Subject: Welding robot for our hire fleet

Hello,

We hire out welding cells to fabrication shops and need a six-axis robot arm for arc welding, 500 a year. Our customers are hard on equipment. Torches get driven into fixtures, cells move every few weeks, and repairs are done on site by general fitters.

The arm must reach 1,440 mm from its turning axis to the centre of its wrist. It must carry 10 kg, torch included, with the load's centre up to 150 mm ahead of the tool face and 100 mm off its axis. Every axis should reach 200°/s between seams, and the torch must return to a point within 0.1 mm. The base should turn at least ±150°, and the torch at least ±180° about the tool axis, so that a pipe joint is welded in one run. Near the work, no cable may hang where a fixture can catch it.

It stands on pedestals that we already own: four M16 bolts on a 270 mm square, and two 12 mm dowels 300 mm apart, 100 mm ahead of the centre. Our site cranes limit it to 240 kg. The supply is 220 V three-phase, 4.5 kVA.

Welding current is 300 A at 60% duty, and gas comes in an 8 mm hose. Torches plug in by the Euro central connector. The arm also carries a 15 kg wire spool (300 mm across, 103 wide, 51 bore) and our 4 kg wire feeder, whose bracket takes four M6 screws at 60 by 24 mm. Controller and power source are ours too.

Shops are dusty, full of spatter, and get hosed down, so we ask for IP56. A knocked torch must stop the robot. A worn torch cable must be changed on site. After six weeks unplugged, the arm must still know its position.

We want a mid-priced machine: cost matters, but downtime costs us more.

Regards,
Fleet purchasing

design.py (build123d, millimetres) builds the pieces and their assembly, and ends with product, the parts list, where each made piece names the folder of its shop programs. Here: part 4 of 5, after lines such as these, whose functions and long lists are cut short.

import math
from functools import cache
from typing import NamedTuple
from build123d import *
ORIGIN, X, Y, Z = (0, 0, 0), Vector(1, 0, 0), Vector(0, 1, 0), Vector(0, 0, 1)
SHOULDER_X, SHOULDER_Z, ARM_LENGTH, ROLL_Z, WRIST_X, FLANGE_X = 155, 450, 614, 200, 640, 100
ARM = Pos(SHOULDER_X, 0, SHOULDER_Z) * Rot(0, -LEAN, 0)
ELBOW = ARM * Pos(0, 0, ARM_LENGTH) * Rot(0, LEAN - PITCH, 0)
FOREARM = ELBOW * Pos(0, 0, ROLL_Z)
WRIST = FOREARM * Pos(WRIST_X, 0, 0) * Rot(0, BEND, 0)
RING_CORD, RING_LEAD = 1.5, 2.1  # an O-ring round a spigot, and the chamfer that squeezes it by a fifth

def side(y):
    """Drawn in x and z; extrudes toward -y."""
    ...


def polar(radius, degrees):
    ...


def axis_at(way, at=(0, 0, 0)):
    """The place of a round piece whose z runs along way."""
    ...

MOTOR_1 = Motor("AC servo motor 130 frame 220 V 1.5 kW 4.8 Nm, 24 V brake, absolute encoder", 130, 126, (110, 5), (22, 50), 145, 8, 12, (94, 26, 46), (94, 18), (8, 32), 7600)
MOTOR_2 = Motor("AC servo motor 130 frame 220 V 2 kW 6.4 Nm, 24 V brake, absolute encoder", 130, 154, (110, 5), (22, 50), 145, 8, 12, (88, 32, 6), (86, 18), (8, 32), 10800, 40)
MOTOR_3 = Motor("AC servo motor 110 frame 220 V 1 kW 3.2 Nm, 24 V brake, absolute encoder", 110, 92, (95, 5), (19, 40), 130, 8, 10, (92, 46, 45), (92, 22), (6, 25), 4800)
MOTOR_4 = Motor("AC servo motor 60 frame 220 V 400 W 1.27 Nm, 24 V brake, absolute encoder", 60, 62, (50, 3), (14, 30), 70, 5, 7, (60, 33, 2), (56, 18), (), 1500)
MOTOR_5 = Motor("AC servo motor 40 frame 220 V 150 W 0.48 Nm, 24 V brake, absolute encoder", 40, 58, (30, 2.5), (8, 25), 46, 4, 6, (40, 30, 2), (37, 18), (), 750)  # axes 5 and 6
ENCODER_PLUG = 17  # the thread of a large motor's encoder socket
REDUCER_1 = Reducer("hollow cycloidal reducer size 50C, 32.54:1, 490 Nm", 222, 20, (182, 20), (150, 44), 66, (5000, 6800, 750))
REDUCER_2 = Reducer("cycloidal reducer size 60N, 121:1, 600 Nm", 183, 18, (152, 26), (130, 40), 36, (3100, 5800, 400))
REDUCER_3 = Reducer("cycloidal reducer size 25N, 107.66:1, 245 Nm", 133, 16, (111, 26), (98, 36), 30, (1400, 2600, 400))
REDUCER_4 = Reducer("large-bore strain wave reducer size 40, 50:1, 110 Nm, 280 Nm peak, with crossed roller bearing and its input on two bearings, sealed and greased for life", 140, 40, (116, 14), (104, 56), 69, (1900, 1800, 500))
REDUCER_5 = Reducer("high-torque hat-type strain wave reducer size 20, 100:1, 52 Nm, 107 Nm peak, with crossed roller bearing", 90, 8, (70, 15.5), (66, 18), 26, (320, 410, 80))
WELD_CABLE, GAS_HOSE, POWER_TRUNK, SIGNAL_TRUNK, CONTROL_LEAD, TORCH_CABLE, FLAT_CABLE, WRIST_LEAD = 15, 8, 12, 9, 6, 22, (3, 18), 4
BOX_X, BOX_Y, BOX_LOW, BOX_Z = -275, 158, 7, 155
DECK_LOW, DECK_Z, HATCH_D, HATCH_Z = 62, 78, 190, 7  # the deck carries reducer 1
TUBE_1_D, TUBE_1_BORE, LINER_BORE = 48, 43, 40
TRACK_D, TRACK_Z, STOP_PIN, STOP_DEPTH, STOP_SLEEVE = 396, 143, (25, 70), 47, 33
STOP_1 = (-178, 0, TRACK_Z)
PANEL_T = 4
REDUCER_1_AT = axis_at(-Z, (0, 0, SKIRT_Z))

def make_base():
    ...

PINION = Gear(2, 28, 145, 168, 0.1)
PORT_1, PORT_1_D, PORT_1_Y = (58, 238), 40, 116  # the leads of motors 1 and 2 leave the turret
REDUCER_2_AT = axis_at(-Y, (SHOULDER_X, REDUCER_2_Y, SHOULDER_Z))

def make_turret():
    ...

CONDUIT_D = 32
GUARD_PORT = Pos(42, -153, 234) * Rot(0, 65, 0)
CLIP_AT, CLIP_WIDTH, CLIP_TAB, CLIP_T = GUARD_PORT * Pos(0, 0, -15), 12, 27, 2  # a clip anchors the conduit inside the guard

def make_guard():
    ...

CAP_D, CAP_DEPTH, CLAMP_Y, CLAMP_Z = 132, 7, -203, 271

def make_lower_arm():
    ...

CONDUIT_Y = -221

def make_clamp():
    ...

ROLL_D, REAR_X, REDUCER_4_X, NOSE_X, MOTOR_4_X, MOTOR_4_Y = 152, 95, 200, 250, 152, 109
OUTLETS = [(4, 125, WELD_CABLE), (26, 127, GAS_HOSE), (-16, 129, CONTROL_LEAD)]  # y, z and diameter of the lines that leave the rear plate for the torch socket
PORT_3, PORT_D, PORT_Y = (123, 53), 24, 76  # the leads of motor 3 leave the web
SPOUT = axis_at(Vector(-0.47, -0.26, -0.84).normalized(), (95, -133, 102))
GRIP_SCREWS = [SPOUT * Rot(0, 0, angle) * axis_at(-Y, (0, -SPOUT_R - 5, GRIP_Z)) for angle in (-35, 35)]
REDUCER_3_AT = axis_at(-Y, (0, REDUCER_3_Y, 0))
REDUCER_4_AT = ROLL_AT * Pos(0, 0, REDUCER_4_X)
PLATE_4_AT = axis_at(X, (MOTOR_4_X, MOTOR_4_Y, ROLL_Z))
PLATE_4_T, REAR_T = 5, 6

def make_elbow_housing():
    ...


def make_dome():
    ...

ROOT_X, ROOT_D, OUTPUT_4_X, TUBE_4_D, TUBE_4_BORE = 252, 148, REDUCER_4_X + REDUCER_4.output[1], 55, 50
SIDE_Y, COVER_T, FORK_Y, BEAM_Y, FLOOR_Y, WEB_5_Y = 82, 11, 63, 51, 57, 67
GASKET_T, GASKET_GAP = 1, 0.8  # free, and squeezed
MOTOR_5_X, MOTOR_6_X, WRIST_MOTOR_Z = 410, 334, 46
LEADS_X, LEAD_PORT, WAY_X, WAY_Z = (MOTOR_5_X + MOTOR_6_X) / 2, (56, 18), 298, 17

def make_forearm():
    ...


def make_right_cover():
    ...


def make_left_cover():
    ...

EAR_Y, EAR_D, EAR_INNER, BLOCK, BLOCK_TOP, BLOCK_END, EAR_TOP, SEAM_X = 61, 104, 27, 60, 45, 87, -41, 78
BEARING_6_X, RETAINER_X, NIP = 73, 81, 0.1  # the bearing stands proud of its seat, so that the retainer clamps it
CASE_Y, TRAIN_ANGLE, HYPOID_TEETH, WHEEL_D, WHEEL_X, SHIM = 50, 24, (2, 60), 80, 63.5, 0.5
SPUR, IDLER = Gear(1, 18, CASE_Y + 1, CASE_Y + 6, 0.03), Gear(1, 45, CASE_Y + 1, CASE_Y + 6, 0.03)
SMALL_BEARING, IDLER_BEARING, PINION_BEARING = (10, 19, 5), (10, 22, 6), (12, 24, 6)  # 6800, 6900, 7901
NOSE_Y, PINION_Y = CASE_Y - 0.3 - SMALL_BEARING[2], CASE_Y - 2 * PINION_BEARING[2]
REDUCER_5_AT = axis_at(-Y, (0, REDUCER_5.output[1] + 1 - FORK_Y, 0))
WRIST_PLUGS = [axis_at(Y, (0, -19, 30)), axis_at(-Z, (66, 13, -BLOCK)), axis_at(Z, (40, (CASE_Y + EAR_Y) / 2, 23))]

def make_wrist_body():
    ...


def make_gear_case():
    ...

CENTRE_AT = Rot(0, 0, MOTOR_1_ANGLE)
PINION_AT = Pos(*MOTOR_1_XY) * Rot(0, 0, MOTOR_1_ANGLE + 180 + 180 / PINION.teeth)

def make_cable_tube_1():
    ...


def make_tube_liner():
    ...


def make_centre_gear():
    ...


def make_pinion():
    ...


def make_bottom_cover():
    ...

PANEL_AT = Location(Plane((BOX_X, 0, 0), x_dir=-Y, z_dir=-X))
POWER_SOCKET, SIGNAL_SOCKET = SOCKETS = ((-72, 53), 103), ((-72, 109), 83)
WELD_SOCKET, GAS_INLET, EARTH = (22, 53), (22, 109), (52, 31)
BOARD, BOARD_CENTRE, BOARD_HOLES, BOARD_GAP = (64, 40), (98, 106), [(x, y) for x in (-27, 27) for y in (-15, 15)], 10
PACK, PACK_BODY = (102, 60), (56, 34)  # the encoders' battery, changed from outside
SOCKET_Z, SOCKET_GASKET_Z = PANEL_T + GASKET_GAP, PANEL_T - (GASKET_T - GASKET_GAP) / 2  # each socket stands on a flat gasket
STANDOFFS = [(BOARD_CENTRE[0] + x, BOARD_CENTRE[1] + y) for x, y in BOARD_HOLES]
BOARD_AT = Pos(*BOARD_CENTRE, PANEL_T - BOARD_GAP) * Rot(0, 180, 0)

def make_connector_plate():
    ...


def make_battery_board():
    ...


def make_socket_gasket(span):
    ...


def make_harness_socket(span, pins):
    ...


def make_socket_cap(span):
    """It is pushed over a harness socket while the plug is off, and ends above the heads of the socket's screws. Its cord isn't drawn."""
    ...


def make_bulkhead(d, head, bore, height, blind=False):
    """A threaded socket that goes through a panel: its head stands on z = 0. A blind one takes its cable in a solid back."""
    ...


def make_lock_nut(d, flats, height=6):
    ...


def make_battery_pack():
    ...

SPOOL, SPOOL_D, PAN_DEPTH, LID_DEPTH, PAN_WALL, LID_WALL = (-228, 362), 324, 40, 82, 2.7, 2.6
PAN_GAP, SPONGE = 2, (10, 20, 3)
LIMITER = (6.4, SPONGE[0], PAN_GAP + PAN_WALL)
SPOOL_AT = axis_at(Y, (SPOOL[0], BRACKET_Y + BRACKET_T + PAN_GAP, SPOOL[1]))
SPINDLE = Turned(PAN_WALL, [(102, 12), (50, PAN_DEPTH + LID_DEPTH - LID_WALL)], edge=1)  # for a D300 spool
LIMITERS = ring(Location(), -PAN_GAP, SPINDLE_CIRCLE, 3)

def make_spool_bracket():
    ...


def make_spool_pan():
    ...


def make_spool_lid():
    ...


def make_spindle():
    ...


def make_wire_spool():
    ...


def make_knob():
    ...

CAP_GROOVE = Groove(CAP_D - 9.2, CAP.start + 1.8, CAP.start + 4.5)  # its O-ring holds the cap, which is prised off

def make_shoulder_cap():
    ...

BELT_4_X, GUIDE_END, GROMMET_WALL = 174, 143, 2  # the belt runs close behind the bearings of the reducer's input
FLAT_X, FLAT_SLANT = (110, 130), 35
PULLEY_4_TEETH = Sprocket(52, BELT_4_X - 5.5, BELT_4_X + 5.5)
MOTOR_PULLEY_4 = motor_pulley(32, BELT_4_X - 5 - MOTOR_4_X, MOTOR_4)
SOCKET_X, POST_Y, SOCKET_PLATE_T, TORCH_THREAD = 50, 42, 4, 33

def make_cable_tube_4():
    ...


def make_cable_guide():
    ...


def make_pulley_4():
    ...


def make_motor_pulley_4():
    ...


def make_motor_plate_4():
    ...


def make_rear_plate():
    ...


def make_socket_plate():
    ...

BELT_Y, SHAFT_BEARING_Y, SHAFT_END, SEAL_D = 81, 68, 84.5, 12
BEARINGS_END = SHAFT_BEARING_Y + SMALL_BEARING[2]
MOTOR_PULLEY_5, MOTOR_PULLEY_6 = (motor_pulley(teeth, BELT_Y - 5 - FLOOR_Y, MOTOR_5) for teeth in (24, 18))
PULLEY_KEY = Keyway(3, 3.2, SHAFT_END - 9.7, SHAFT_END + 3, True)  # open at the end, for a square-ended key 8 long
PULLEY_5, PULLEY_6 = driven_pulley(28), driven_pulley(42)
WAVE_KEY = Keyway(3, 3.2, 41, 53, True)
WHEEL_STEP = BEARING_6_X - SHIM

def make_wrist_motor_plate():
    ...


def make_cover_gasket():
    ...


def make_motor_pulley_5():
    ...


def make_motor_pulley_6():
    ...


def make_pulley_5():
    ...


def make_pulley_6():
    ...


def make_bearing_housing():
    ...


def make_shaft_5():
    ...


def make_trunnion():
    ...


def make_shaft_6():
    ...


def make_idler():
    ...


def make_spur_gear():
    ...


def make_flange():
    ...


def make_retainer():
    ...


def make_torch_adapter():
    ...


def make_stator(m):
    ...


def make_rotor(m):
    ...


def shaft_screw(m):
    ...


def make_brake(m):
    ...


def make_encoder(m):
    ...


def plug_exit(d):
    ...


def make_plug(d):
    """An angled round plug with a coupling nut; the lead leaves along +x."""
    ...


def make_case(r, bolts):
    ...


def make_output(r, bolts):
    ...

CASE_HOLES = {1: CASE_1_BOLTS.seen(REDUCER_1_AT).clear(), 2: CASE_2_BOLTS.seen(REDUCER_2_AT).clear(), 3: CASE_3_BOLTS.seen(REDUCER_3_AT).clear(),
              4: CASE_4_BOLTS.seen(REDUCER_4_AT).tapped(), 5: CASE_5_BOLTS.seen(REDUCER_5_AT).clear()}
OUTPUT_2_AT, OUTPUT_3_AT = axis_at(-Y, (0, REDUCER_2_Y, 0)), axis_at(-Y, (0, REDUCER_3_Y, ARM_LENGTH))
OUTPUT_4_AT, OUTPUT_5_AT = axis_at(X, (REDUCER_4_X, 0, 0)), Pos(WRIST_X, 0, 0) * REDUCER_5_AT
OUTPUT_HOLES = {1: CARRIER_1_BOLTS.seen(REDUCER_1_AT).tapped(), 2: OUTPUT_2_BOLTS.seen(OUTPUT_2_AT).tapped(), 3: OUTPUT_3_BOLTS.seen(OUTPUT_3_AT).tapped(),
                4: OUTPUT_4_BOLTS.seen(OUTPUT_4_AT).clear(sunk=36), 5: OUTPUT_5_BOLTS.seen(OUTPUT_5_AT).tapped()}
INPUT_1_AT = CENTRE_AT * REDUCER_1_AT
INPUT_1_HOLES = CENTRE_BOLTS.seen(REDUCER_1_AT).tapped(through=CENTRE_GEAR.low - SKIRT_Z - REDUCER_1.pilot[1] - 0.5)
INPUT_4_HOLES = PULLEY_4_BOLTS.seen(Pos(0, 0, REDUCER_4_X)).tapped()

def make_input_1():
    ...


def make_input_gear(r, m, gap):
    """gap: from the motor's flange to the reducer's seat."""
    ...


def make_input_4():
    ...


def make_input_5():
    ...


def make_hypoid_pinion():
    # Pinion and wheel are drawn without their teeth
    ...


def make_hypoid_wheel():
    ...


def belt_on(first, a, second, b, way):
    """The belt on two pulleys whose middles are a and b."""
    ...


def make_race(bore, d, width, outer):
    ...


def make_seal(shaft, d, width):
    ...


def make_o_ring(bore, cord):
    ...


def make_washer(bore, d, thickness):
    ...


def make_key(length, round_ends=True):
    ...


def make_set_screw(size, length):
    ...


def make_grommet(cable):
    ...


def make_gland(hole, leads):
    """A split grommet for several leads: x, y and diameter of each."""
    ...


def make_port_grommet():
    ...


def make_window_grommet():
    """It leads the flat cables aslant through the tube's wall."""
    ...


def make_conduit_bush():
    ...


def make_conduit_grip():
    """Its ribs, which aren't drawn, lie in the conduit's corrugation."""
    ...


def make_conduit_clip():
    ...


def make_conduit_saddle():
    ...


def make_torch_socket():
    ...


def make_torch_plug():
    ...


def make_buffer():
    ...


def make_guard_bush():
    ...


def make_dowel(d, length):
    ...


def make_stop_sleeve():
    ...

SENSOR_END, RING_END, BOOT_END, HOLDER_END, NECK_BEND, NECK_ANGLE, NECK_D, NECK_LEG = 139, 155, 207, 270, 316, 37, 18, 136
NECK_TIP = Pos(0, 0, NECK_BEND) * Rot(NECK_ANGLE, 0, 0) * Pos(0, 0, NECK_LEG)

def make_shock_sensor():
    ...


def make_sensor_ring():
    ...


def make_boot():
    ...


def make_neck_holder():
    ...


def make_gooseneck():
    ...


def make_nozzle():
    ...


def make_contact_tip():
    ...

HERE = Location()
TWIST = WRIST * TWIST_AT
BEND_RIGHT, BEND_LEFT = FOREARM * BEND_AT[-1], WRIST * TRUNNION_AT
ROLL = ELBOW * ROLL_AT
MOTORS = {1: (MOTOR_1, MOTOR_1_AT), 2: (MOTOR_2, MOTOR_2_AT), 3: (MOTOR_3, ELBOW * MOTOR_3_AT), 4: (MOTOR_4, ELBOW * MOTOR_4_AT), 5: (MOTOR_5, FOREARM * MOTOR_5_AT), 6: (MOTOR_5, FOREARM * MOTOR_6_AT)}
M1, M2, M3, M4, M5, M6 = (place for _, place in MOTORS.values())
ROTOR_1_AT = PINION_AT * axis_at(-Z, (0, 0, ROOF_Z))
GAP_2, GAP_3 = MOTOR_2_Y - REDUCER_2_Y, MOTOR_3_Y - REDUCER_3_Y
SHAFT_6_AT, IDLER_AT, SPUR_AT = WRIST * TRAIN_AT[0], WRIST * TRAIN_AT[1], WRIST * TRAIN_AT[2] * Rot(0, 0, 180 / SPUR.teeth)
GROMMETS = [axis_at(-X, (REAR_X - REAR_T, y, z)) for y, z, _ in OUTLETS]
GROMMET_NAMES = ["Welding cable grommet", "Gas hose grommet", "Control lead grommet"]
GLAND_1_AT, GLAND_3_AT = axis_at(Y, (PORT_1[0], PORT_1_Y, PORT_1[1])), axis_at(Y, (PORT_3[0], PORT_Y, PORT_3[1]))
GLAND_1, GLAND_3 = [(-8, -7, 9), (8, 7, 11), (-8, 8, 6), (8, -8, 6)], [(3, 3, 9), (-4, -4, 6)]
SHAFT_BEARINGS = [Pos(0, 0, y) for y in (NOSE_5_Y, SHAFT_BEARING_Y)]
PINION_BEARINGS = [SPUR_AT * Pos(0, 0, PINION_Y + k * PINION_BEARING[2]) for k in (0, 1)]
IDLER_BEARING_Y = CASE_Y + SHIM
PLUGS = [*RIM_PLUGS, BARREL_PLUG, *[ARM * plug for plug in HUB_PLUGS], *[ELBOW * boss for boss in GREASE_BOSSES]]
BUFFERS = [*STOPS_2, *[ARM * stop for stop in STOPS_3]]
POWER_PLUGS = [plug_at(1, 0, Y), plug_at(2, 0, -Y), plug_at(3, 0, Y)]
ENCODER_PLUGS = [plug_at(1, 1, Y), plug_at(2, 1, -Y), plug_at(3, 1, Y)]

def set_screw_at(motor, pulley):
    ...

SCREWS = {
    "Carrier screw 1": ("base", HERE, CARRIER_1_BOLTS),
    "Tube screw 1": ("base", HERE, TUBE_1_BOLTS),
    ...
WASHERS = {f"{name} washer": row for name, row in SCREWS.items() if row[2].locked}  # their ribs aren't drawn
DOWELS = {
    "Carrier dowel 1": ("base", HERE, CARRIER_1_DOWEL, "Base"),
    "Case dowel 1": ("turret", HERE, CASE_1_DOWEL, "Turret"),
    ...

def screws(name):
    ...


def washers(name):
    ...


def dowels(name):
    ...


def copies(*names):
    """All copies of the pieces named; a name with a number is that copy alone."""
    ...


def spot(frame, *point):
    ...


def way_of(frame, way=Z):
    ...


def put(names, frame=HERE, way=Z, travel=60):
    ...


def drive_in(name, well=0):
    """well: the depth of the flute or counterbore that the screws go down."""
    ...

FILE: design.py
def lock_in(name):
    _, frame, bolts = SCREWS[name]
    return [put(f"{name} washer", frame, bolts.way, 10), drive_in(name)]


def pin_in(*names):
    return [put(name, DOWELS[name][1], DOWELS[name][2].way, DOWELS[name][2].length) for name in names]


def belt_in(name):
    return {"put": copies(name), "in_place": "wound"}  # the endless belt is slipped over its pulleys, then tensioned by sliding the motor


def stretched_on(name):
    return {"put": copies(name), "in_place": "opened"}  # the O-ring is stretched over the spigot into its groove


def plug_in(*numbers):
    return [put(f"Grease plug-{k}", PLUGS[k - 1], travel=12) for k in numbers]


def buffer_in(*numbers):
    return [put(f"Buffer-{k}", BUFFERS[k - 1], travel=12) for k in numbers]


def pulley_on(copy, axis, shaft):
    return [*[put(name, shaft, travel=15) for name in (f"Pulley spacer-{copy}", f"Pulley key-{copy}", f"Pulley {axis}", f"End washer-{copy}")], *lock_in(f"Pulley screw {axis}")]


def group(name, *steps):
    return {"group": name, "steps": list(steps)}


def servo(k):
    return f"Motor {k} stator, Motor {k} rotor, Motor {k} brake, Motor {k} encoder"


def gearing(k):
    return f"Reducer {k} case, Reducer {k} output, Reducer {k} input"


def races(name, number=""):
    return f"{name} inner{number}, {name} outer{number}"


def hinge(name, on, moves, frame, way=Z, limits=None, now=0):
    return {"name": name, "type": "hinge", "on": on, "moves": moves, "at": spot(frame), "axis": way_of(frame, way), **({"range": [v - now for v in limits]} if limits else {})}


def move(angles, seconds):
    return {"move": {f"axis {k}": angle for k, angle in enumerate(angles, 1)}, "seconds": seconds}


def made(folder, material, finish, **more):
    return {"folder": folder, "material": material, "finish": finish, **more}


def bought(name, finish, material, grams, **more):
    return {"bought": name, "finish": finish, "material": material, "grams": grams, **more}


def thread(male, d, pitch, start, end):
    return {"male": male, "d": d, "pitch": pitch, "from": list(start), "to": list(end)}


def motor_pieces(k):
    m = MOTORS[k][0]
    power, signal = ([thread(True, d, 1.5 if d > 30 else 1, at - X * 5, at - X * 14)] if m.key else [] for d, at in zip((m.plug, ENCODER_PLUG), m.leads))
    return {
        f"Motor {k} stator": bought(m.name, "black paint", "steel", round(0.58 * m.grams), threads=power),
        f"Motor {k} rotor": bought(m.name, "steel", "steel", round(0.24 * m.grams), threads=shaft_screw(m).tapped().threads() if m.key else []),
        f"Motor {k} brake": bought(m.name, "black paint", "steel", round(0.14 * m.grams), threads=signal),
        f"Motor {k} encoder": bought(m.name, "black plastic", "PA6", round(0.04 * m.grams)),
    }


def reducer_pieces(k, r):
    def tapped(holes):
        return holes.threads() if holes and holes.kind == "tap" else []

    return {
        f"Reducer {k} case": bought(r.name, "steel", "steel", r.grams[0], threads=tapped(CASE_HOLES[k])),
        f"Reducer {k} output": bought(r.name, "steel", "steel", r.grams[1], threads=tapped(OUTPUT_HOLES[k])),
        f"Reducer {k} input": bought(r.name, "blackened steel", "steel", r.grams[2], threads=tapped({1: INPUT_1_HOLES, 4: INPUT_4_HOLES}.get(k))),
    }


def bearing_pieces(name, kind, grams=0):
    return {f"{name} {ring_}": bought(kind, "steel", "steel", share * grams) if grams else {"bought": kind} for ring_, share in (("inner", 0.4), ("outer", 0.6))}


def o_ring(r):
    return Pos(0, 0, -5.15) * make_o_ring(r.pilot[0] - 3, 2)


def spigot_ring(d):
    """In the chamfer of a bore, against the flange whose spigot goes into it."""
    return Pos(0, 0, 0.37 * RING_CORD) * make_o_ring(d, RING_CORD)


def on(body, frame, *points):
    return [(body, Vector(spot(frame, *point))) for point in points]


def bent(d, points):
    """Stations (body, point, way) along straight runs between the points, each corner bent at a good three diameters."""
    runs = [(b - a).normalized() for (_, a), (_, b) in zip(points, points[1:])]
    stations = [(*points[0], runs[0])]
    for (body, corner), a, b in zip(points[1:], runs, runs[1:]):
        reach = d * max(3.1 * math.tan(math.radians(a.get_angle(b)) / 2), 1)
        if (corner - a * reach - stations[-1][1]).dot(a) > max(2, d / 3):
            stations.append((body, corner - a * reach, a))
        stations.append((body, corner + b * reach, b))
    if (points[-1][1] - stations[-1][1]).dot(runs[-1]) > 2:
        stations.append((*points[-1], runs[-1]))
    return stations


def cable(d, finish, stations):
    return {"d": d, "finish": finish, "through": [[body, [round(v, 2) for v in at], [round(v, 4) for v in way]] for body, at, way in stations]}


def lead(d, finish, *runs):
    return cable(d, finish, bent(d, [point for run in runs for point in run]))


def station(body, frame, point, way=Z):
    return body, Vector(spot(frame, *point)), Vector(way_of(frame, Vector(way).normalized()))


# The conduit bows outward below the clamp, and slides through its saddle: that is the slack for shoulder and elbow
CONDUIT = [station("turret", GUARD_PORT, (0, 0, -22)), station("turret", GUARD_PORT, (0, 0, 8)), station("turret", HERE, (162, -234, 315), (0.44, -0.65, 0.62)), station("lower arm", ARM, (38, -288, 30), (-0.12, 0.15, 0.98)),
           station("lower arm", ARM, (0, CONDUIT_Y, CLAMP_Z - 50)), station("lower arm", ARM, (0, CONDUIT_Y, CLAMP_Z + 50)), station("lower arm", ARM, (12, -201, 523), (0.24, 0.19, 0.95)),
           station("elbow", ELBOW * SPOUT, (0, 0, 6), -Z), station("elbow", ELBOW * SPOUT, (0, 0, -20), -Z)]


def trunk(d, finish, lane, below, before, after, above):
    """A line that runs up the conduit. lane: its place in there, toward +y and toward -x; before, after: how far its corners lie from the conduit's ends."""

    def shifted(body, at, way):
        across_y = (Y - way * way.Y).normalized()
        return body, at + across_y * lane[0] + way.cross(across_y) * lane[1], way

    inside = [shifted(*s) for s in CONDUIT]
    (_, start, up), (_, end, out) = inside[0], inside[-1]
    below = bent(d, [*below, ("turret", start - up * before), ("turret", start)])
    above = bent(d, [("elbow", end), ("elbow", end + out * after), *above])
    return cable(d, finish, [*below[:-1], *inside, *above[1:]] if (below[-1][1] - start).length < 3 else [*below, *inside[1:], *above[1:]])


def up_tube(socket_back, run, low, high):
    """From the back of a socket straight to its first corner, by the corners low in the base, and up through axis 1 to those in the turret."""
    return [*on("base", HERE, socket_back, Vector(socket_back) + X * run, *low), *on("turret", HERE, *high)]


def in_elbow(*points):
    return on("elbow", ELBOW, *points)


def through_gland(body, frame, hole, before, after):
    return on(body, frame, (*hole[:2], -before), (*hole[:2], after))


def into_plug(body, place, size, run):
    return on(body, place, plug_exit(size) + X * run, plug_exit(size))


def into_motor(body, place, at, run):
    return on(body, place, at - X * (run + 1.5), at - X * 1.5)


def to_torch_socket(outlet, run):
    y, z, _ = outlet
    return in_elbow((REAR_X + run, y, z), (SOCKET_X - 17, y, z), (SOCKET_X - 17, 0.6 * y, ROLL_Z - 20))


def flat_cable(finish, x, source, lane, fork):
    """From its fork in the dome into the drum, three turns inward, aslant through the tube's wall, and along the tube."""
    d, slant = FLAT_CABLE[0], Vector(0, *polar(1, 90 - FLAT_SLANT))
    window = Vector(x, -(TUBE_4_D + TUBE_4_BORE) / 4, 0)
    inward = bent(d, in_elbow(*source, (x, -78, ROLL_Z - 9.5), (x, -56, ROLL_Z - 9.5), (x, -56, ROLL_Z)))
    coil = [station("elbow" if k < 6 else "forearm", ROLL * Rot(0, 0, 180 - 90 * k), (56 - 2.2 * k, 0, x), (-0.03, -1, 0)) for k in range(1, 12)]
    along = [(x, *corner) for corner in lane]
    return cable(d, finish, [*inward, *coil, *bent(d, on("forearm", FOREARM, (x, -22, -22), window - slant * 12.5, *along, (OUTPUT_4_X + 21, *lane[-1]), fork))])


BOX, BULKHEAD = BOX_X + 14 - SOCKET_Z, BOX_X + 20 - SOCKET_Z  # behind the harness sockets and the round ones
LOW_ROW, HIGH_ROW = POWER_SOCKET[0][1], SIGNAL_SOCKET[0][1]
POWER, SIGNAL = "orange rubber", "dark grey rubber"
POWER_FORK, SIGNAL_FORK, WRIST_FORKS = (120, -92, 181), (158, -102, 158), ((322, 0, 9), (343, 0, 2))  # where the trunks branch, in the dome and the forearm
CABLES = [
    cable(CONDUIT_D, "#262626 rubber", CONDUIT),
    trunk(WELD_CABLE, "black rubber", (-6.5, 0), up_tube((BULKHEAD, -WELD_SOCKET[0], LOW_ROW), 18, [(5, -8, 18)], [(10, -7, 257), (-36, -112, 227)]), 34, 44, [*in_elbow((185, -36, 157)), *to_torch_socket(OUTLETS[0], 55)]),
    trunk(GAS_HOSE, "blue plastic", (1.7, 9.8), up_tube((BULKHEAD, -GAS_INLET[0], HIGH_ROW), 8, [(-121, 1, 35), (-6, -14, 44)], [(-1, -13, 212), (-9, -128, 226)]), 15, 59,
          [*in_elbow((149, -56, 167), (152, 22, 132)), *to_torch_socket(OUTLETS[1], 10)]),
    trunk(POWER_TRUNK, POWER, (7.5, 0), up_tube((BOX, 44, LOW_ROW), 23, [(-9, -4, 30)], [(-12, -4, 208), (-26, -34, 231)]), 36, 12, in_elbow(POWER_FORK)),  # motors 3 to 6
    trunk(SIGNAL_TRUNK, SIGNAL, (1.8, -9.3), up_tube((BOX, 48, HIGH_ROW), 9, [(-174, 40, 51), (2, 5, 34)], [(-3, 0, 227), (-17, -65, 211)]), 37, 9, in_elbow(SIGNAL_FORK)),
    lead(GLAND_1[0][2], POWER, up_tube((BOX, 58, LOW_ROW), 36, [(-63, 33, 40), (-6, 11, 43)], [(1, 15, 212)]), through_gland("turret", GLAND_1_AT, GLAND_1[0], 95, 29), into_plug("turret", POWER_PLUGS[0], MOTOR_1.plug, 40)),
    lead(GLAND_1[1][2], POWER, up_tube((BOX, 72, LOW_ROW), 12, [(-109, 47, 29), (11, 10, 31)], [(7, 6, 209)]), through_gland("turret", GLAND_1_AT, GLAND_1[1], 83, 37), into_plug("turret", POWER_PLUGS[1], MOTOR_2.plug, 21)),
    lead(GLAND_1[2][2], SIGNAL, up_tube((BOX, 58, HIGH_ROW), 27, [(-152, 45, 57), (-14, 7, 44)], [(-4, 8, 216), (46, 12, 234)]), through_gland("turret", GLAND_1_AT, GLAND_1[2], 20, 49),
         into_plug("turret", ENCODER_PLUGS[0], ENCODER_PLUG, 16)),
    lead(GLAND_1[3][2], SIGNAL, up_tube((BOX, 68, HIGH_ROW), 12, [(-148, 13, 52), (-10, -31, 37), (16, -4, 44)], [(16, 1, 203)]), through_gland("turret", GLAND_1_AT, GLAND_1[3], 94, 15),
         into_plug("turret", ENCODER_PLUGS[1], ENCODER_PLUG, 11)),
    lead(GLAND_3[0][2], "black rubber", in_elbow(POWER_FORK, (153, -58, 177), (162, 7, 142)), through_gland("elbow", ELBOW * GLAND_3_AT, GLAND_3[0], 29, 27), into_plug("elbow", POWER_PLUGS[2], MOTOR_3.plug, 46)),
    lead(GLAND_3[1][2], SIGNAL, in_elbow(SIGNAL_FORK, (171, -55, 173), (161, 11, 151)), through_gland("elbow", ELBOW * GLAND_3_AT, GLAND_3[1], 28, 13), in_elbow((39, 139, 71)), into_plug("elbow", ENCODER_PLUGS[2], ENCODER_PLUG, 14)),
    lead(5, POWER, in_elbow(POWER_FORK, (146, -66, 212), (155, 33, 242)), into_motor("elbow", M4, MOTOR_4.leads[0], 17)),
    lead(4, SIGNAL, in_elbow(SIGNAL_FORK, (159, 0, 238), (151, 38, 249)), into_motor("elbow", M4, MOTOR_4.leads[1], 12)),
    lead(CONTROL_LEAD, "grey rubber", in_elbow(SIGNAL_FORK, (171, -65, 146)), to_torch_socket(OUTLETS[2], 11)),
    flat_cable(POWER, FLAT_X[0], [POWER_FORK], [(-12.4, 19.7), (2, 21.4)], WRIST_FORKS[0]),
    flat_cable(SIGNAL, FLAT_X[1], [SIGNAL_FORK, (152, -95, 169)], [(-17.6, 12.3)], WRIST_FORKS[1]),
    *[lead(WRIST_LEAD, finish, on("forearm", FOREARM, fork, (LEADS_X, sign * (FLOOR_Y + at.Z), 0)), into_motor("forearm", place, at, MOTOR_5_X - LEADS_X + at.X - 1.5))
      for place, sign in ((M5, -1), (M6, 1)) for finish, fork, at in zip((POWER, SIGNAL), WRIST_FORKS, MOTOR_5.leads)],
    # The torch cable is long enough for the straight wrist. It sags under the leads of motors 5 and 6, and bows up between the beams as the wrist bends
    cable(TORCH_CABLE, "black rubber", [station("elbow", ROLL, (0, 0, SOCKET_X + 34)), *[station("forearm", FOREARM, (x, 0, z), X) for x, z in ((OUTPUT_4_X, 0), (LEADS_X, -15), (WRIST_X - 90, 30))],
                                        station("wrist", TWIST, (0, 5, 60)), station("flange", TWIST, (0, 0, RING_END - 1))]),
    *[lead(2, finish, on("base", PANEL_AT, (x, PACK[1], PANEL_T - 20), (x, PACK[1], -30), (x, BOARD_CENTRE[1], -30), (x, BOARD_CENTRE[1], -13))) for finish, x in (("red plastic", PACK[0] + 18), ("black plastic", PACK[0] + 21))],
    lead(4, "grey rubber", on("base", PANEL_AT, (BOARD_CENTRE[0] - 22, BOARD_CENTRE[1], -13), (BOARD_CENTRE[0] - 22, BOARD_CENTRE[1], -29), (40, 132, -30), (-60, 132, -34), (-94, HIGH_ROW, -34), (-94, HIGH_ROW, SOCKET_Z - 14))),
    lead(4, "green plastic", on("base", PANEL_AT, (*EARTH, -6.4), (*EARTH, -21), (-100, 45, -24), (-100, 45, SOCKET_Z - 14))),  # protective earth
]
SEAM = [(-27, 37, 8, 41, -34, -52), (-16, 31, 15, 41, -40, -44), (-4, 28, 18, 39, -46, -31), (9, 28, 18, 32, -52, -14), (20, 33, 13, 20, -55, 7)]
WHITE, BLACK = "#f2f2f2 paint", "#222222 paint"

if __name__ == "__main__":
    assembly = Compound(children=[
        HERE * make_base(),  # Base-1
        HERE * make_bottom_cover(),  # Bottom cover-1
        HERE * make_cable_tube_1(),  # Cable tube 1-1
        HERE * make_tube_liner(),  # Tube liner-1
        Pos(0, 0, DECK_LOW) * spigot_ring(TUBE_1_D),  # Tube ring-1
        Pos(Vector(STOP_1) - Z * STOP_DEPTH) * make_dowel(*STOP_PIN),  # Stop pin-1
        Pos(STOP_1) * make_stop_sleeve(),  # Stop sleeve-1
        PANEL_AT * make_connector_plate(),  # Connector plate-1
        PANEL_AT * Pos(*POWER_SOCKET[0], SOCKET_Z) * make_harness_socket(POWER_SOCKET[1], True),  # Power socket-1
        PANEL_AT * Pos(*POWER_SOCKET[0], SOCKET_GASKET_Z) * make_socket_gasket(POWER_SOCKET[1]),  # Power gasket-1
        PANEL_AT * Pos(*SIGNAL_SOCKET[0], SOCKET_Z) * make_harness_socket(SIGNAL_SOCKET[1], False),  # Signal socket-1
        PANEL_AT * Pos(*SIGNAL_SOCKET[0], SOCKET_GASKET_Z) * make_socket_gasket(SIGNAL_SOCKET[1]),  # Signal gasket-1
        PANEL_AT * Pos(*POWER_SOCKET[0], SOCKET_Z) * make_socket_cap(POWER_SOCKET[1]),  # Power cap-1
        PANEL_AT * Pos(*SIGNAL_SOCKET[0], SOCKET_Z) * make_socket_cap(SIGNAL_SOCKET[1]),  # Signal cap-1
        PANEL_AT * Pos(*WELD_SOCKET, SOCKET_Z) * make_bulkhead(26, 38, 13, 18, blind=True),  # Welding socket-1
        PANEL_AT * Pos(*WELD_SOCKET, SOCKET_GASKET_Z) * make_washer(26, 37, GASKET_T),  # Welding gasket-1
        PANEL_AT * Pos(*WELD_SOCKET, -6) * make_lock_nut(26, 34),  # Welding socket nut-1
        PANEL_AT * Pos(*GAS_INLET, SOCKET_Z) * make_bulkhead(20, 26, GAS_HOSE, 14),  # Gas inlet-1
        PANEL_AT * Pos(*GAS_INLET, SOCKET_GASKET_Z) * make_washer(20, 25, GASKET_T),  # Gas gasket-1
        PANEL_AT * Pos(*GAS_INLET, -6) * make_lock_nut(20, 24),  # Gas inlet nut-1
        PANEL_AT * Pos(*EARTH, PANEL_T) * make_washer(6.4, 12, 1.6),  # Earth washer-1
        PANEL_AT * Pos(*EARTH, -5.2) * make_lock_nut(6, 10, 5.2),  # Earth nut-1
        PANEL_AT * Pos(*PACK, PANEL_T) * make_battery_pack(),  # Battery pack-1
        *[PANEL_AT * Pos(x, y, PANEL_T) * Rot(0, 180, 0) * make_washer(3, 4.2, BOARD_GAP) for x, y in STANDOFFS],  # Standoff
        PANEL_AT * BOARD_AT * make_battery_board(),  # Battery board-1
        REDUCER_1_AT * make_case(REDUCER_1, 1),  # Reducer 1 case-1
        REDUCER_1_AT * make_output(REDUCER_1, 1),  # Reducer 1 output-1
        INPUT_1_AT * make_input_1(),  # Reducer 1 input-1
        REDUCER_1_AT * o_ring(REDUCER_1),  # Reducer 1 ring-1
        CENTRE_AT * make_centre_gear(),  # Centre gear-1
        Pos(0, 0, 170) * make_race(60, 78, 10, False),  # Centre bearing inner-1
        Pos(0, 0, 170) * make_race(60, 78, 10, True),  # Centre bearing outer-1
        Pos(0, 0, 191) * Rot(180, 0, 0) * make_seal(TUBE_1_D, 62, 8),  # Tube seal 1-1

        HERE * make_turret(),  # Turret-1
        M1 * make_stator(MOTOR_1),  # Motor 1 stator-1
        ROTOR_1_AT * make_rotor(MOTOR_1),  # Motor 1 rotor-1
        M1 * make_brake(MOTOR_1),  # Motor 1 brake-1
        M1 * make_encoder(MOTOR_1),  # Motor 1 encoder-1
        M1 * spigot_ring(MOTOR_1.spigot[0]),  # Motor 1 ring-1
        PINION_AT * make_pinion(),  # Pinion-1
        PINION_AT * Pos(0, 0, PINION.low - 2.5) * make_washer(8.4, 30, 2.5),  # Pinion washer-1
        REDUCER_2_AT * make_case(REDUCER_2, 2),  # Reducer 2 case-1
        ARM * OUTPUT_2_AT * make_output(REDUCER_2, 2),  # Reducer 2 output-1
        REDUCER_2_AT * make_input_gear(REDUCER_2, MOTOR_2, GAP_2),  # Reducer 2 input-1
        REDUCER_2_AT * o_ring(REDUCER_2),  # Reducer 2 ring-1
        M2 * make_stator(MOTOR_2),  # Motor 2 stator-1
        M2 * make_rotor(MOTOR_2),  # Motor 2 rotor-1
        M2 * make_brake(MOTOR_2),  # Motor 2 brake-1
        M2 * make_encoder(MOTOR_2),  # Motor 2 encoder-1
        M2 * spigot_ring(MOTOR_2.spigot[0]),  # Motor 2 ring-1
        *[place * make_plug(MOTOR_1.plug) for place in POWER_PLUGS[::2]],  # Power plug
        POWER_PLUGS[1] * make_plug(MOTOR_2.plug),  # Shoulder power plug-1
        *[place * make_plug(ENCODER_PLUG) for place in ENCODER_PLUGS],  # Encoder plug
        *[stop * make_buffer() for stop in BUFFERS],  # Buffer
        GLAND_1_AT * make_gland(PORT_1_D, GLAND_1),  # Turret gland-1
        HERE * make_guard(),  # Cable guard-1
        GUARD_PORT * make_guard_bush(),  # Guard bush-1
        CLIP_AT * make_conduit_clip(),  # Conduit clip-1
        HERE * make_spool_bracket(),  # Spool bracket-1
        SPOOL_AT * make_spool_pan(),  # Spool pan-1
        *[SPOOL_AT * Pos(at) * make_washer(*LIMITER) for at in LIMITERS],  # Limiter
        *[SPOOL_AT * Pos(at + Z * (PAN_GAP - SPONGE[2]) / 2) * make_washer(*SPONGE) for at in LIMITERS],  # Pan washer
        SPOOL_AT * make_spindle(),  # Spindle-1
        SPOOL_AT * Pos(0, 0, SPINDLE.outer[0][1]) * make_wire_spool(),  # Wire spool-1
        SPOOL_AT * Pos(0, 0, PAN_DEPTH + LID_DEPTH) * Rot(180, 0, 0) * make_spool_lid(),  # Spool lid-1
        SPOOL_AT * Pos(0, 0, PAN_DEPTH + LID_DEPTH) * make_knob(),  # Spool knob-1
        ARM * make_lower_arm(),  # Lower arm-1
        ARM * axis_at(-Y) * make_shoulder_cap(),  # Shoulder cap-1
        ARM * axis_at(-Y) * Pos(0, 0, (CAP_GROOVE.low + CAP_GROOVE.high) / 2) * make_o_ring(122, 2),  # Cap ring-1
        ARM * make_clamp(),  # Conduit clamp-1
        ARM * make_conduit_saddle(),  # Conduit saddle-1
        ELBOW * make_elbow_housing(),  # Elbow housing-1
        ELBOW * REDUCER_3_AT * make_case(REDUCER_3, 3),  # Reducer 3 case-1
        ARM * OUTPUT_3_AT * make_output(REDUCER_3, 3),  # Reducer 3 output-1
        ELBOW * REDUCER_3_AT * make_input_gear(REDUCER_3, MOTOR_3, GAP_3),  # Reducer 3 input-1
        ELBOW * REDUCER_3_AT * o_ring(REDUCER_3),  # Reducer 3 ring-1
        M3 * make_stator(MOTOR_3),  # Motor 3 stator-1
        M3 * make_rotor(MOTOR_3),  # Motor 3 rotor-1
        M3 * make_brake(MOTOR_3),  # Motor 3 brake-1
        M3 * make_encoder(MOTOR_3),  # Motor 3 encoder-1
        M3 * spigot_ring(MOTOR_3.spigot[0]),  # Motor 3 ring-1
        *[place * Pos(0, 0, -1) * make_set_screw(10, 8) for place in PLUGS],  # Grease plug
        ELBOW * REDUCER_4_AT * make_case(REDUCER_4, 4),  # Reducer 4 case-1
        FOREARM * OUTPUT_4_AT * make_output(REDUCER_4, 4),  # Reducer 4 output-1
        ELBOW * REDUCER_4_AT * make_input_4(),  # Reducer 4 input-1
        ELBOW * REDUCER_4_AT * o_ring(REDUCER_4),  # Reducer 4 ring-1
        ROLL * make_pulley_4(),  # Pulley 4-1
        M4 * make_stator(MOTOR_4),  # Motor 4 stator-1
        M4 * make_rotor(MOTOR_4),  # Motor 4 rotor-1
        M4 * make_brake(MOTOR_4),  # Motor 4 brake-1
        M4 * make_encoder(MOTOR_4),  # Motor 4 encoder-1
        ELBOW * PLATE_4_AT * make_motor_plate_4(),  # Motor plate 4-1
        M4 * make_motor_pulley_4(),  # Motor pulley 4-1
        set_screw_at(4, MOTOR_PULLEY_4) * make_set_screw(4, 6),  # Set screw-1
        ELBOW * belt_on(MOTOR_PULLEY_4[1][0], (BELT_4_X, MOTOR_4_Y, ROLL_Z), PULLEY_4_TEETH, (BELT_4_X, 0, ROLL_Z), X),  # Belt 4-1
        ELBOW * make_rear_plate(),  # Rear plate-1
        ROLL * Pos(0, 0, REAR_X - REAR_T) * make_seal(TUBE_4_D, 63, 5),  # Tube seal 4-1
        ELBOW * GROMMETS[0] * make_grommet(OUTLETS[0][2]),  # Welding cable grommet-1
        ELBOW * GROMMETS[1] * make_grommet(OUTLETS[1][2]),  # Gas hose grommet-1
        ELBOW * GROMMETS[2] * make_grommet(OUTLETS[2][2]),  # Control lead grommet-1
        ELBOW * GLAND_3_AT * make_gland(PORT_D, GLAND_3),  # Elbow gland-1
        ELBOW * make_socket_plate(),  # Socket plate-1
        ROLL * make_torch_socket(),  # Torch socket-1
        ROLL * Pos(0, 0, SOCKET_X) * make_lock_nut(TORCH_THREAD, 41),  # Torch socket nut-1
        ROLL * make_torch_plug(),  # Torch plug-1
        ELBOW * make_dome(),  # Dome-1
        ELBOW * SPOUT * make_conduit_bush(),  # Conduit bush-1
        ELBOW * SPOUT * make_conduit_grip(),  # Conduit grip-1
        *[ELBOW * place * make_set_screw(6, 10) for place in GRIP_SCREWS],  # Grip screw
        FOREARM * make_forearm(),  # Forearm-1
        ROLL * make_cable_tube_4(),  # Cable tube 4-1
        ROLL * make_cable_guide(),  # Cable guide-1
        ROLL * make_window_grommet(),  # Window grommet-1
        FOREARM * Pos(LEADS_X, 0, WAY_Z) * make_port_grommet(),  # Port grommet-1
        M5 * make_stator(MOTOR_5),  # Motor 5 stator-1
        M5 * make_rotor(MOTOR_5),  # Motor 5 rotor-1
        M5 * make_brake(MOTOR_5),  # Motor 5 brake-1
        M5 * make_encoder(MOTOR_5),  # Motor 5 encoder-1
        M5 * make_wrist_motor_plate(),  # Wrist motor plate-1
        M5 * make_motor_pulley_5(),  # Motor pulley 5-1
        set_screw_at(5, MOTOR_PULLEY_5) * make_set_screw(4, 6),  # Set screw-2
        FOREARM * belt_on(MOTOR_PULLEY_5[1][0], (MOTOR_5_X, -BELT_Y, WRIST_MOTOR_Z), PULLEY_5[1][0], (WRIST_X, -BELT_Y, 0), Y),  # Belt 5-1
        BEND_RIGHT * make_bearing_housing(),  # Bearing housing-1
        *[BEND_RIGHT * place * make_race(*SMALL_BEARING, False) for place in SHAFT_BEARINGS],  # Shaft 5 bearing inner
        *[BEND_RIGHT * place * make_race(*SMALL_BEARING, True) for place in SHAFT_BEARINGS],  # Shaft 5 bearing outer
        BEND_RIGHT * make_shaft_5(),  # Shaft 5-1
        BEND_RIGHT * SHAFT_BEARINGS[1] * Pos(0, 0, -1) * Rot(180, 0, 0) * make_seal(SEAL_D, SMALL_BEARING[1], 3),  # Shaft seal-1
        BEND_RIGHT * Pos(WAVE_KEY.reach, 0, WAVE_KEY.low) * make_key(WAVE_KEY.high - WAVE_KEY.low),  # Reducer key-1
        BEND_RIGHT * Pos(PULLEY_KEY.reach, 0, SHAFT_END - 8) * make_key(8, False),  # Pulley key-1
        BEND_RIGHT * Pos(0, 0, BEARINGS_END) * make_washer(10, 13, 3),  # Pulley spacer-1
        BEND_RIGHT * make_pulley_5(),  # Pulley 5-1
        BEND_RIGHT * Pos(0, 0, SHAFT_END + 0.5) * make_washer(4.3, 12, 1),  # End washer-1
        WRIST * REDUCER_5_AT * make_case(REDUCER_5, 5),  # Reducer 5 case-1
        FOREARM * OUTPUT_5_AT * make_output(REDUCER_5, 5),  # Reducer 5 output-1
        FOREARM * OUTPUT_5_AT * make_input_5(),  # Reducer 5 input-1
        M6 * make_stator(MOTOR_5),  # Motor 6 stator-1
        M6 * make_rotor(MOTOR_5),  # Motor 6 rotor-1
        M6 * make_brake(MOTOR_5),  # Motor 6 brake-1
        M6 * make_encoder(MOTOR_5),  # Motor 6 encoder-1
        M6 * make_wrist_motor_plate(),  # Wrist motor plate-2
        M6 * make_motor_pulley_6(),  # Motor pulley 6-1
        set_screw_at(6, MOTOR_PULLEY_6) * make_set_screw(4, 6),  # Set screw-3
        FOREARM * belt_on(MOTOR_PULLEY_6[1][0], (MOTOR_6_X, BELT_Y, WRIST_MOTOR_Z), PULLEY_6[1][0], (WRIST_X, BELT_Y, 0), Y),  # Belt 6-1
        SHAFT_6_AT * make_pulley_6(),  # Pulley 6-1
        SHAFT_6_AT * Pos(0, 0, SHAFT_END + 0.5) * make_washer(4.3, 12, 1),  # End washer-2
        SHAFT_6_AT * Pos(PULLEY_KEY.reach, 0, SHAFT_END - 8) * make_key(8, False),  # Pulley key-2
        SHAFT_6_AT * Pos(0, 0, BEARINGS_END) * make_washer(10, 13, 3),  # Pulley spacer-2
        SHAFT_6_AT * make_shaft_6(),  # Shaft 6-1
        SHAFT_6_AT * SHAFT_BEARINGS[1] * make_race(*SMALL_BEARING, False),  # Shaft 6 bearing inner-1
        SHAFT_6_AT * SHAFT_BEARINGS[1] * make_race(*SMALL_BEARING, True),  # Shaft 6 bearing outer-1
        SHAFT_6_AT * SHAFT_BEARINGS[1] * Pos(0, 0, -1) * Rot(180, 0, 0) * make_seal(SEAL_D, SMALL_BEARING[1], 3),  # Shaft seal-2
        BEND_LEFT * make_trunnion(),  # Trunnion-1
        BEND_LEFT * Pos(0, 0, 65) * make_race(40, 52, 7, False),  # Support bearing inner-1
        BEND_LEFT * Pos(0, 0, 65) * make_race(40, 52, 7, True),  # Support bearing outer-1
        SHAFT_6_AT * Pos(0, 0, NOSE_Y) * make_race(*SMALL_BEARING, False),  # Nose bearing inner-1
        SHAFT_6_AT * Pos(0, 0, NOSE_Y) * make_race(*SMALL_BEARING, True),  # Nose bearing outer-1
        FOREARM * Location(side(-SIDE_Y + (GASKET_T - GASKET_GAP) / 2)) * make_cover_gasket(),  # Cover gasket-1
        FOREARM * Location(side(SIDE_Y + (GASKET_T + GASKET_GAP) / 2)) * make_cover_gasket(),  # Cover gasket-2
        FOREARM * make_right_cover(),  # Right cover-1
        FOREARM * make_left_cover(),  # Left cover-1
        WRIST * make_wrist_body(),  # Wrist body-1
        WRIST * make_gear_case(),  # Gear case-1
        *[WRIST * place * Pos(0, 0, -0.5) * make_set_screw(6, 6) for place in WRIST_PLUGS],  # Wrist plug
        IDLER_AT * make_idler(),  # Idler-1
        IDLER_AT * Pos(0, 0, IDLER_BEARING_Y) * make_race(*IDLER_BEARING, False),  # Idler bearing inner-1
        IDLER_AT * Pos(0, 0, IDLER_BEARING_Y) * make_race(*IDLER_BEARING, True),  # Idler bearing outer-1
        *[IDLER_AT * Pos(0, 0, y) * make_washer(10, 13.5, SHIM) for y in (CASE_Y, IDLER_BEARING_Y + IDLER_BEARING[2])],  # Idler washer
        SPUR_AT * make_spur_gear(),  # Spur gear-1
        SPUR_AT * Pos(0, 0, SPUR.high) * make_washer(4.3, 12, 1),  # End washer-3
        SPUR_AT * make_hypoid_pinion(),  # Hypoid pinion-1
        SPUR_AT * Pos(0, 0, PINION_Y - SHIM) * make_washer(12, 15.5, SHIM),  # Pinion shim-1
        *[place * make_race(*PINION_BEARING, False) for place in PINION_BEARINGS],  # Pinion bearing inner
        *[place * make_race(*PINION_BEARING, True) for place in PINION_BEARINGS],  # Pinion bearing outer
        TWIST * make_hypoid_wheel(),  # Hypoid wheel-1
        *[TWIST * Pos(0, 0, x) * make_washer(70.3, 75, SHIM) for x in (WHEEL_STEP, RETAINER_X)],  # Wheel shim
        TWIST * Pos(0, 0, BEARING_6_X) * make_race(70, 86, 8, False),  # Flange bearing inner-1
        TWIST * Pos(0, 0, BEARING_6_X) * make_race(70, 86, 8, True),  # Flange bearing outer-1
        TWIST * make_retainer(),  # Retainer-1
        TWIST * Pos(0, 0, BLOCK_END) * Rot(180, 0, 0) * make_seal(75, 85, 4),  # Flange seal-1
        TWIST * Pos(0, 0, 47) * make_seal(50, 58, 4),  # Inner seal-1
        TWIST * make_flange(),  # Flange-1
        TWIST * make_torch_adapter(),  # Torch adapter-1
        TWIST * make_shock_sensor(),  # Shock sensor-1
        TWIST * make_sensor_ring(),  # Sensor ring-1
        TWIST * make_boot(),  # Torch boot-1
        TWIST * make_neck_holder(),  # Neck holder-1
        TWIST * make_gooseneck(),  # Gooseneck-1
        TWIST * NECK_TIP * make_contact_tip(),  # Contact tip-1
        TWIST * NECK_TIP * make_nozzle(),  # Gas nozzle-1
        *screws("Carrier screw 1"),  # Carrier screw 1
        *screws("Tube screw 1"),  # Tube screw 1
        *screws("Bottom screw"),  # Bottom screw
        *screws("Connector plate screw"),  # Connector plate screw
        *screws("Socket screw"),  # Socket screw
        *screws("Earth screw"),  # Earth screw
        *screws("Battery screw"),  # Battery screw
        *screws("Board screw"),  # Board screw
        *screws("Case screw 1"),  # Case screw 1
        *screws("Centre gear screw"),  # Centre gear screw
        *screws("Pinion screw"),  # Pinion screw
        *screws("Motor screw 1"),  # Motor screw 1
        *screws("Case screw 2"),  # Case screw 2
        *screws("Motor screw 2"),  # Motor screw 2
        *screws("Input screw 2"),  # Input screw 2
        *screws("Guard screw"),  # Guard screw
        *screws("Clip screw"),  # Clip screw
        *screws("Bracket screw"),  # Bracket screw
        *screws("Spindle screw"),  # Spindle screw
        *screws("Output screw 2"),  # Output screw 2
        *screws("Output screw 3"),  # Output screw 3
        *screws("Clamp screw"),  # Clamp screw
        *screws("Saddle screw"),  # Saddle screw
        *screws("Case screw 3"),  # Case screw 3
        *screws("Motor screw 3"),  # Motor screw 3
        *screws("Input screw 3"),  # Input screw 3
        *screws("Case screw 4"),  # Case screw 4
        *screws("Motor screw 4"),  # Motor screw 4
        *screws("Plate screw 4"),  # Plate screw 4
        *screws("Pulley screw 4"),  # Pulley screw 4
        *screws("Rear plate screw"),  # Rear plate screw
        *screws("Guide screw"),  # Guide screw
        *screws("Socket plate screw"),  # Socket plate screw
        *screws("Dome screw"),  # Dome screw
        *screws("Output screw 4"),  # Output screw 4
        *screws("Tube screw 4"),  # Tube screw 4
        *screws("Motor screw 5"),  # Motor screw 5
        *screws("Motor screw 6"),  # Motor screw 6
        *screws("Plate screw 5"),  # Plate screw 5
        *screws("Plate screw 6"),  # Plate screw 6
        *screws("Output screw 5"),  # Output screw 5
        *screws("Pulley screw 5"),  # Pulley screw 5
        *screws("Pulley screw 6"),  # Pulley screw 6
        *screws("Right cover screw"),  # Right cover screw
        *screws("Left cover screw"),  # Left cover screw
        *screws("Case screw 5"),  # Case screw 5
        *screws("Gear case screw"),  # Gear case screw
        *screws("Spur gear screw"),  # Spur gear screw
        *screws("Trunnion screw"),  # Trunnion screw
        *screws("Retainer screw"),  # Retainer screw
        *screws("Wheel screw"),  # Wheel screw
        *screws("Adapter screw"),  # Adapter screw
        *screws("Sensor screw"),  # Sensor screw
        *washers("Bottom screw washer"),  # Bottom screw washer
        *washers("Pinion screw washer"),  # Pinion screw washer
        *washers("Bracket screw washer"),  # Bracket screw washer
        *washers("Socket plate screw washer"),  # Socket plate screw washer
        *washers("Pulley screw 5 washer"),  # Pulley screw 5 washer
        *washers("Pulley screw 6 washer"),  # Pulley screw 6 washer
        *dowels("Carrier dowel 1"),  # Carrier dowel 1
        *dowels("Case dowel 1"),  # Case dowel 1
        *dowels("Case dowel 2"),  # Case dowel 2
        *dowels("Output dowel 2"),  # Output dowel 2
        *dowels("Output dowel 3"),  # Output dowel 3
        *dowels("Case dowel 3"),  # Case dowel 3
        *dowels("Case dowel 4"),  # Case dowel 4
        *dowels("Rear plate dowel"),  # Rear plate dowel
        *dowels("Rear plate diamond pin"),  # Rear plate diamond pin
        *dowels("Output dowel 4"),  # Output dowel 4
        *dowels("Output dowel 5"),  # Output dowel 5
        *dowels("Case dowel 5"),  # Case dowel 5
        *dowels("Gear case dowel"),  # Gear case dowel
        *dowels("Idler pin"),  # Idler pin
        *dowels("Wheel dowel"),  # Wheel dowel
        *dowels("Flange dowel"),  # Flange dowel
    ])

    BODIES = {
        "base": ["Base"],
        "turret": ["Turret", "Reducer 1 case", "Reducer 1 ring", "Centre bearing outer", "Tube seal 1", "Reducer 2 case", "Reducer 2 ring", "Buffer-1", "Buffer-2", "Cable guard", "Spool bracket", "Spool pan", "Spindle",
                   "Wire spool", "Spool lid", "Spool knob", "Limiter", "Pan washer", "Guard bush", "Motor 1 ring", "Motor 2 ring", "Power plug-1", "Shoulder power plug", "Encoder plug-1", "Encoder plug-2",
                   "Grease plug-1", "Grease plug-2", "Grease plug-3", "Turret gland", "Conduit clip"],
        "centre gear": ["Reducer 1 input", "Centre gear", "Centre bearing inner"],
        "rotor 1": ["Motor 1 rotor", "Pinion", "Pinion washer"],
        "rotor 2": ["Motor 2 rotor", "Reducer 2 input"],
        "lower arm": ["Lower arm", "Reducer 2 output", "Reducer 3 output", "Shoulder cap", "Cap ring", "Conduit clamp", "Conduit saddle", "Buffer-3", "Buffer-4", "Grease plug-4", "Grease plug-5"],
        "elbow": ["Elbow housing", "Reducer 3 case", "Reducer 3 ring", "Motor 3 ring", "Reducer 4 case", "Reducer 4 ring", "Motor plate 4", "Belt 4", "Rear plate", "Tube seal 4", "Dome", "Power plug-2", "Encoder plug-3",
                  *GROMMET_NAMES, "Elbow gland", "Cable guide", "Socket plate", "Torch socket", "Torch socket nut", "Torch plug", "Conduit bush", "Conduit grip", "Grip screw", "Grease plug-6", "Grease plug-7"],
        "rotor 3": ["Motor 3 rotor", "Reducer 3 input"],
        "input 4": ["Reducer 4 input", "Pulley 4"],
        "rotor 4": ["Motor 4 rotor", "Motor pulley 4", "Set screw-1"],
        "forearm": ["Forearm", "Reducer 4 output", "Cable tube 4", "Window grommet", "Port grommet", "Wrist motor plate-1", "Wrist motor plate-2", "Belt 5", "Belt 6", "Bearing housing", "Shaft 5 bearing outer-2",
                    "Shaft seal-1", "Reducer 5 output", "Support bearing outer", "Cover gasket-1", "Cover gasket-2", "Right cover", "Left cover"],
        "input 5": ["Reducer 5 input", "Shaft 5", "Shaft 5 bearing inner", "Reducer key", "Pulley key-1", "Pulley spacer-1", "Pulley 5", "End washer-1"],
        "rotor 5": ["Motor 5 rotor", "Motor pulley 5", "Set screw-2"],
        "rotor 6": ["Motor 6 rotor", "Motor pulley 6", "Set screw-3"],
        "wrist": ["Wrist body", "Reducer 5 case", "Shaft 5 bearing outer-1", "Gear case", "Wrist plug", "Trunnion", "Support bearing inner", "Shaft 6 bearing outer", "Shaft seal-2", "Nose bearing outer", "Idler bearing inner", "Idler washer",
                  "Pinion bearing outer", "Flange bearing outer", "Retainer", "Flange seal", "Inner seal"],
        "shaft 6": ["Shaft 6", "Shaft 6 bearing inner", "Nose bearing inner", "Pulley key-2", "Pulley spacer-2", "Pulley 6", "End washer-2"],
        "idler": ["Idler", "Idler bearing outer"],
        "hypoid pinion": ["Hypoid pinion", "Pinion shim", "Pinion bearing inner", "Spur gear", "End washer-3"],
        "flange": ["Flange", "Hypoid wheel", "Wheel shim", "Flange bearing inner", "Torch adapter", "Shock sensor", "Sensor ring", "Torch boot", "Neck holder", "Gooseneck", "Contact tip", "Gas nozzle"],
    }
    for name, (body, *_) in (SCREWS | WASHERS | DOWELS).items():
        BODIES[body].append(name)
    for k, body in zip(MOTORS, ("turret", "turret", "elbow", "elbow", "forearm", "forearm")):
        BODIES[body] += [f"Motor {k} {part}" for part in ("stator", "brake", "encoder")]

    product = {
        "name": "Six-axis welding robot, 1,440 mm, 10 kg",
        "yearly": 500,
        "pieces": {
            "Base": made("base", "cast iron", "#9da1ae paint"),
            "Turret": made("turret", "ductile iron", WHITE),
            "Lower arm": made("lower_arm", "ductile iron", WHITE),
            "Elbow housing": made("elbow_housing", "aluminium A356", WHITE),
            "Forearm": made("forearm", "aluminium A356", WHITE),
            "Wrist body": made("wrist_body", "aluminium A356", WHITE),
            "Cable guard": made("cable_guard", "aluminium A356", WHITE),
            "Conduit clamp": made("conduit_clamp", "aluminium A356", WHITE),
            "Dome": made("dome", "aluminium A356", WHITE),
            "Right cover": made("right_cover", "aluminium A356", WHITE),
            "Left cover": made("left_cover", "aluminium A356", WHITE),
            "Shoulder cap": made("shoulder_cap", "aluminium 6061-T6", WHITE),
            "Rear plate": made("rear_plate", "aluminium A356", WHITE),
            "Gear case": made("gear_case", "aluminium 6061-T6", WHITE),
            "Socket plate": made("socket_plate", "mild steel S235", "zinc steel"),
            "Bottom cover": made("bottom_cover", "mild steel S235", "zinc steel"),
            "Connector plate": made("connector_plate", "mild steel S235", "#9da1ae paint"),
            "Spool bracket": made("spool_bracket", "mild steel S235", BLACK),
            "Spool pan": made("spool_pan", "ABS", "#222222 plastic"),
            "Spool lid": made("spool_lid", "ABS", "#222222 plastic"),
            "Spindle": made("spindle", "aluminium 6061-T6", "aluminium"),
            "Battery board": made("battery_board", "FR4", "green plastic"),
            "Cable tube 1": made("cable_tube_1", "steel C45", "blackened steel"),
            "Tube liner": made("tube_liner", "acetal (POM)", "white plastic"),
            "Centre gear": made("centre_gear", "case-hardening steel 16MnCr5", "steel"),
            "Pinion": made("pinion", "case-hardening steel 16MnCr5", "steel"),
            "Cable tube 4": made("cable_tube_4", "aluminium 6061-T6", "aluminium"),
            "Cable guide": made("cable_guide", "aluminium 6061-T6", "aluminium"),
            "Motor plate 4": made("motor_plate_4", "mild steel S235", "zinc steel"),
            "Wrist motor plate": made("wrist_motor_plate", "mild steel S235", "zinc steel"),
            "Cover gasket": made("cover_gasket", "rubber NBR", "black rubber"),
            **{name: made(name.lower().replace(" ", "_"), "aluminium 7075-T6", "aluminium") for name in ("Motor pulley 4", "Pulley 4", "Motor pulley 5", "Pulley 5", "Motor pulley 6", "Pulley 6")},
            **{name: made(name.lower().replace(" ", "_"), "steel C45", "steel") for name in ("Bearing housing", "Trunnion")},
            **{name: made(name.lower().replace(" ", "_"), "alloy steel 42CrMo4", "steel") for name in ("Shaft 5", "Flange")},
            **{name: made(name.lower().replace(" ", "_"), "case-hardening steel 16MnCr5", "steel") for name in ("Shaft 6", "Idler", "Spur gear")},
            "Retainer": made("retainer", "steel C45", "blackened steel"),
            "Torch adapter": made("torch_adapter", "aluminium 6061-T6", "aluminium"),
            **{name: piece for k in MOTORS for name, piece in motor_pieces(k).items()},
            **{name: piece for k, r in enumerate((REDUCER_1, REDUCER_2, REDUCER_3, REDUCER_4, REDUCER_5), 1) for name, piece in reducer_pieces(k, r).items()},
            **{f"Reducer {k} ring": {"bought": f"ORING {r.pilot[0] - 3}x2", "material": "rubber NBR"} for k, r in enumerate((REDUCER_1, REDUCER_2, REDUCER_3, REDUCER_4), 1)},
            **{f"Motor {k} ring": {"bought": f"ORING {MOTORS[k][0].spigot[0]}x{RING_CORD}", "material": "rubber NBR"} for k in (1, 2, 3)},
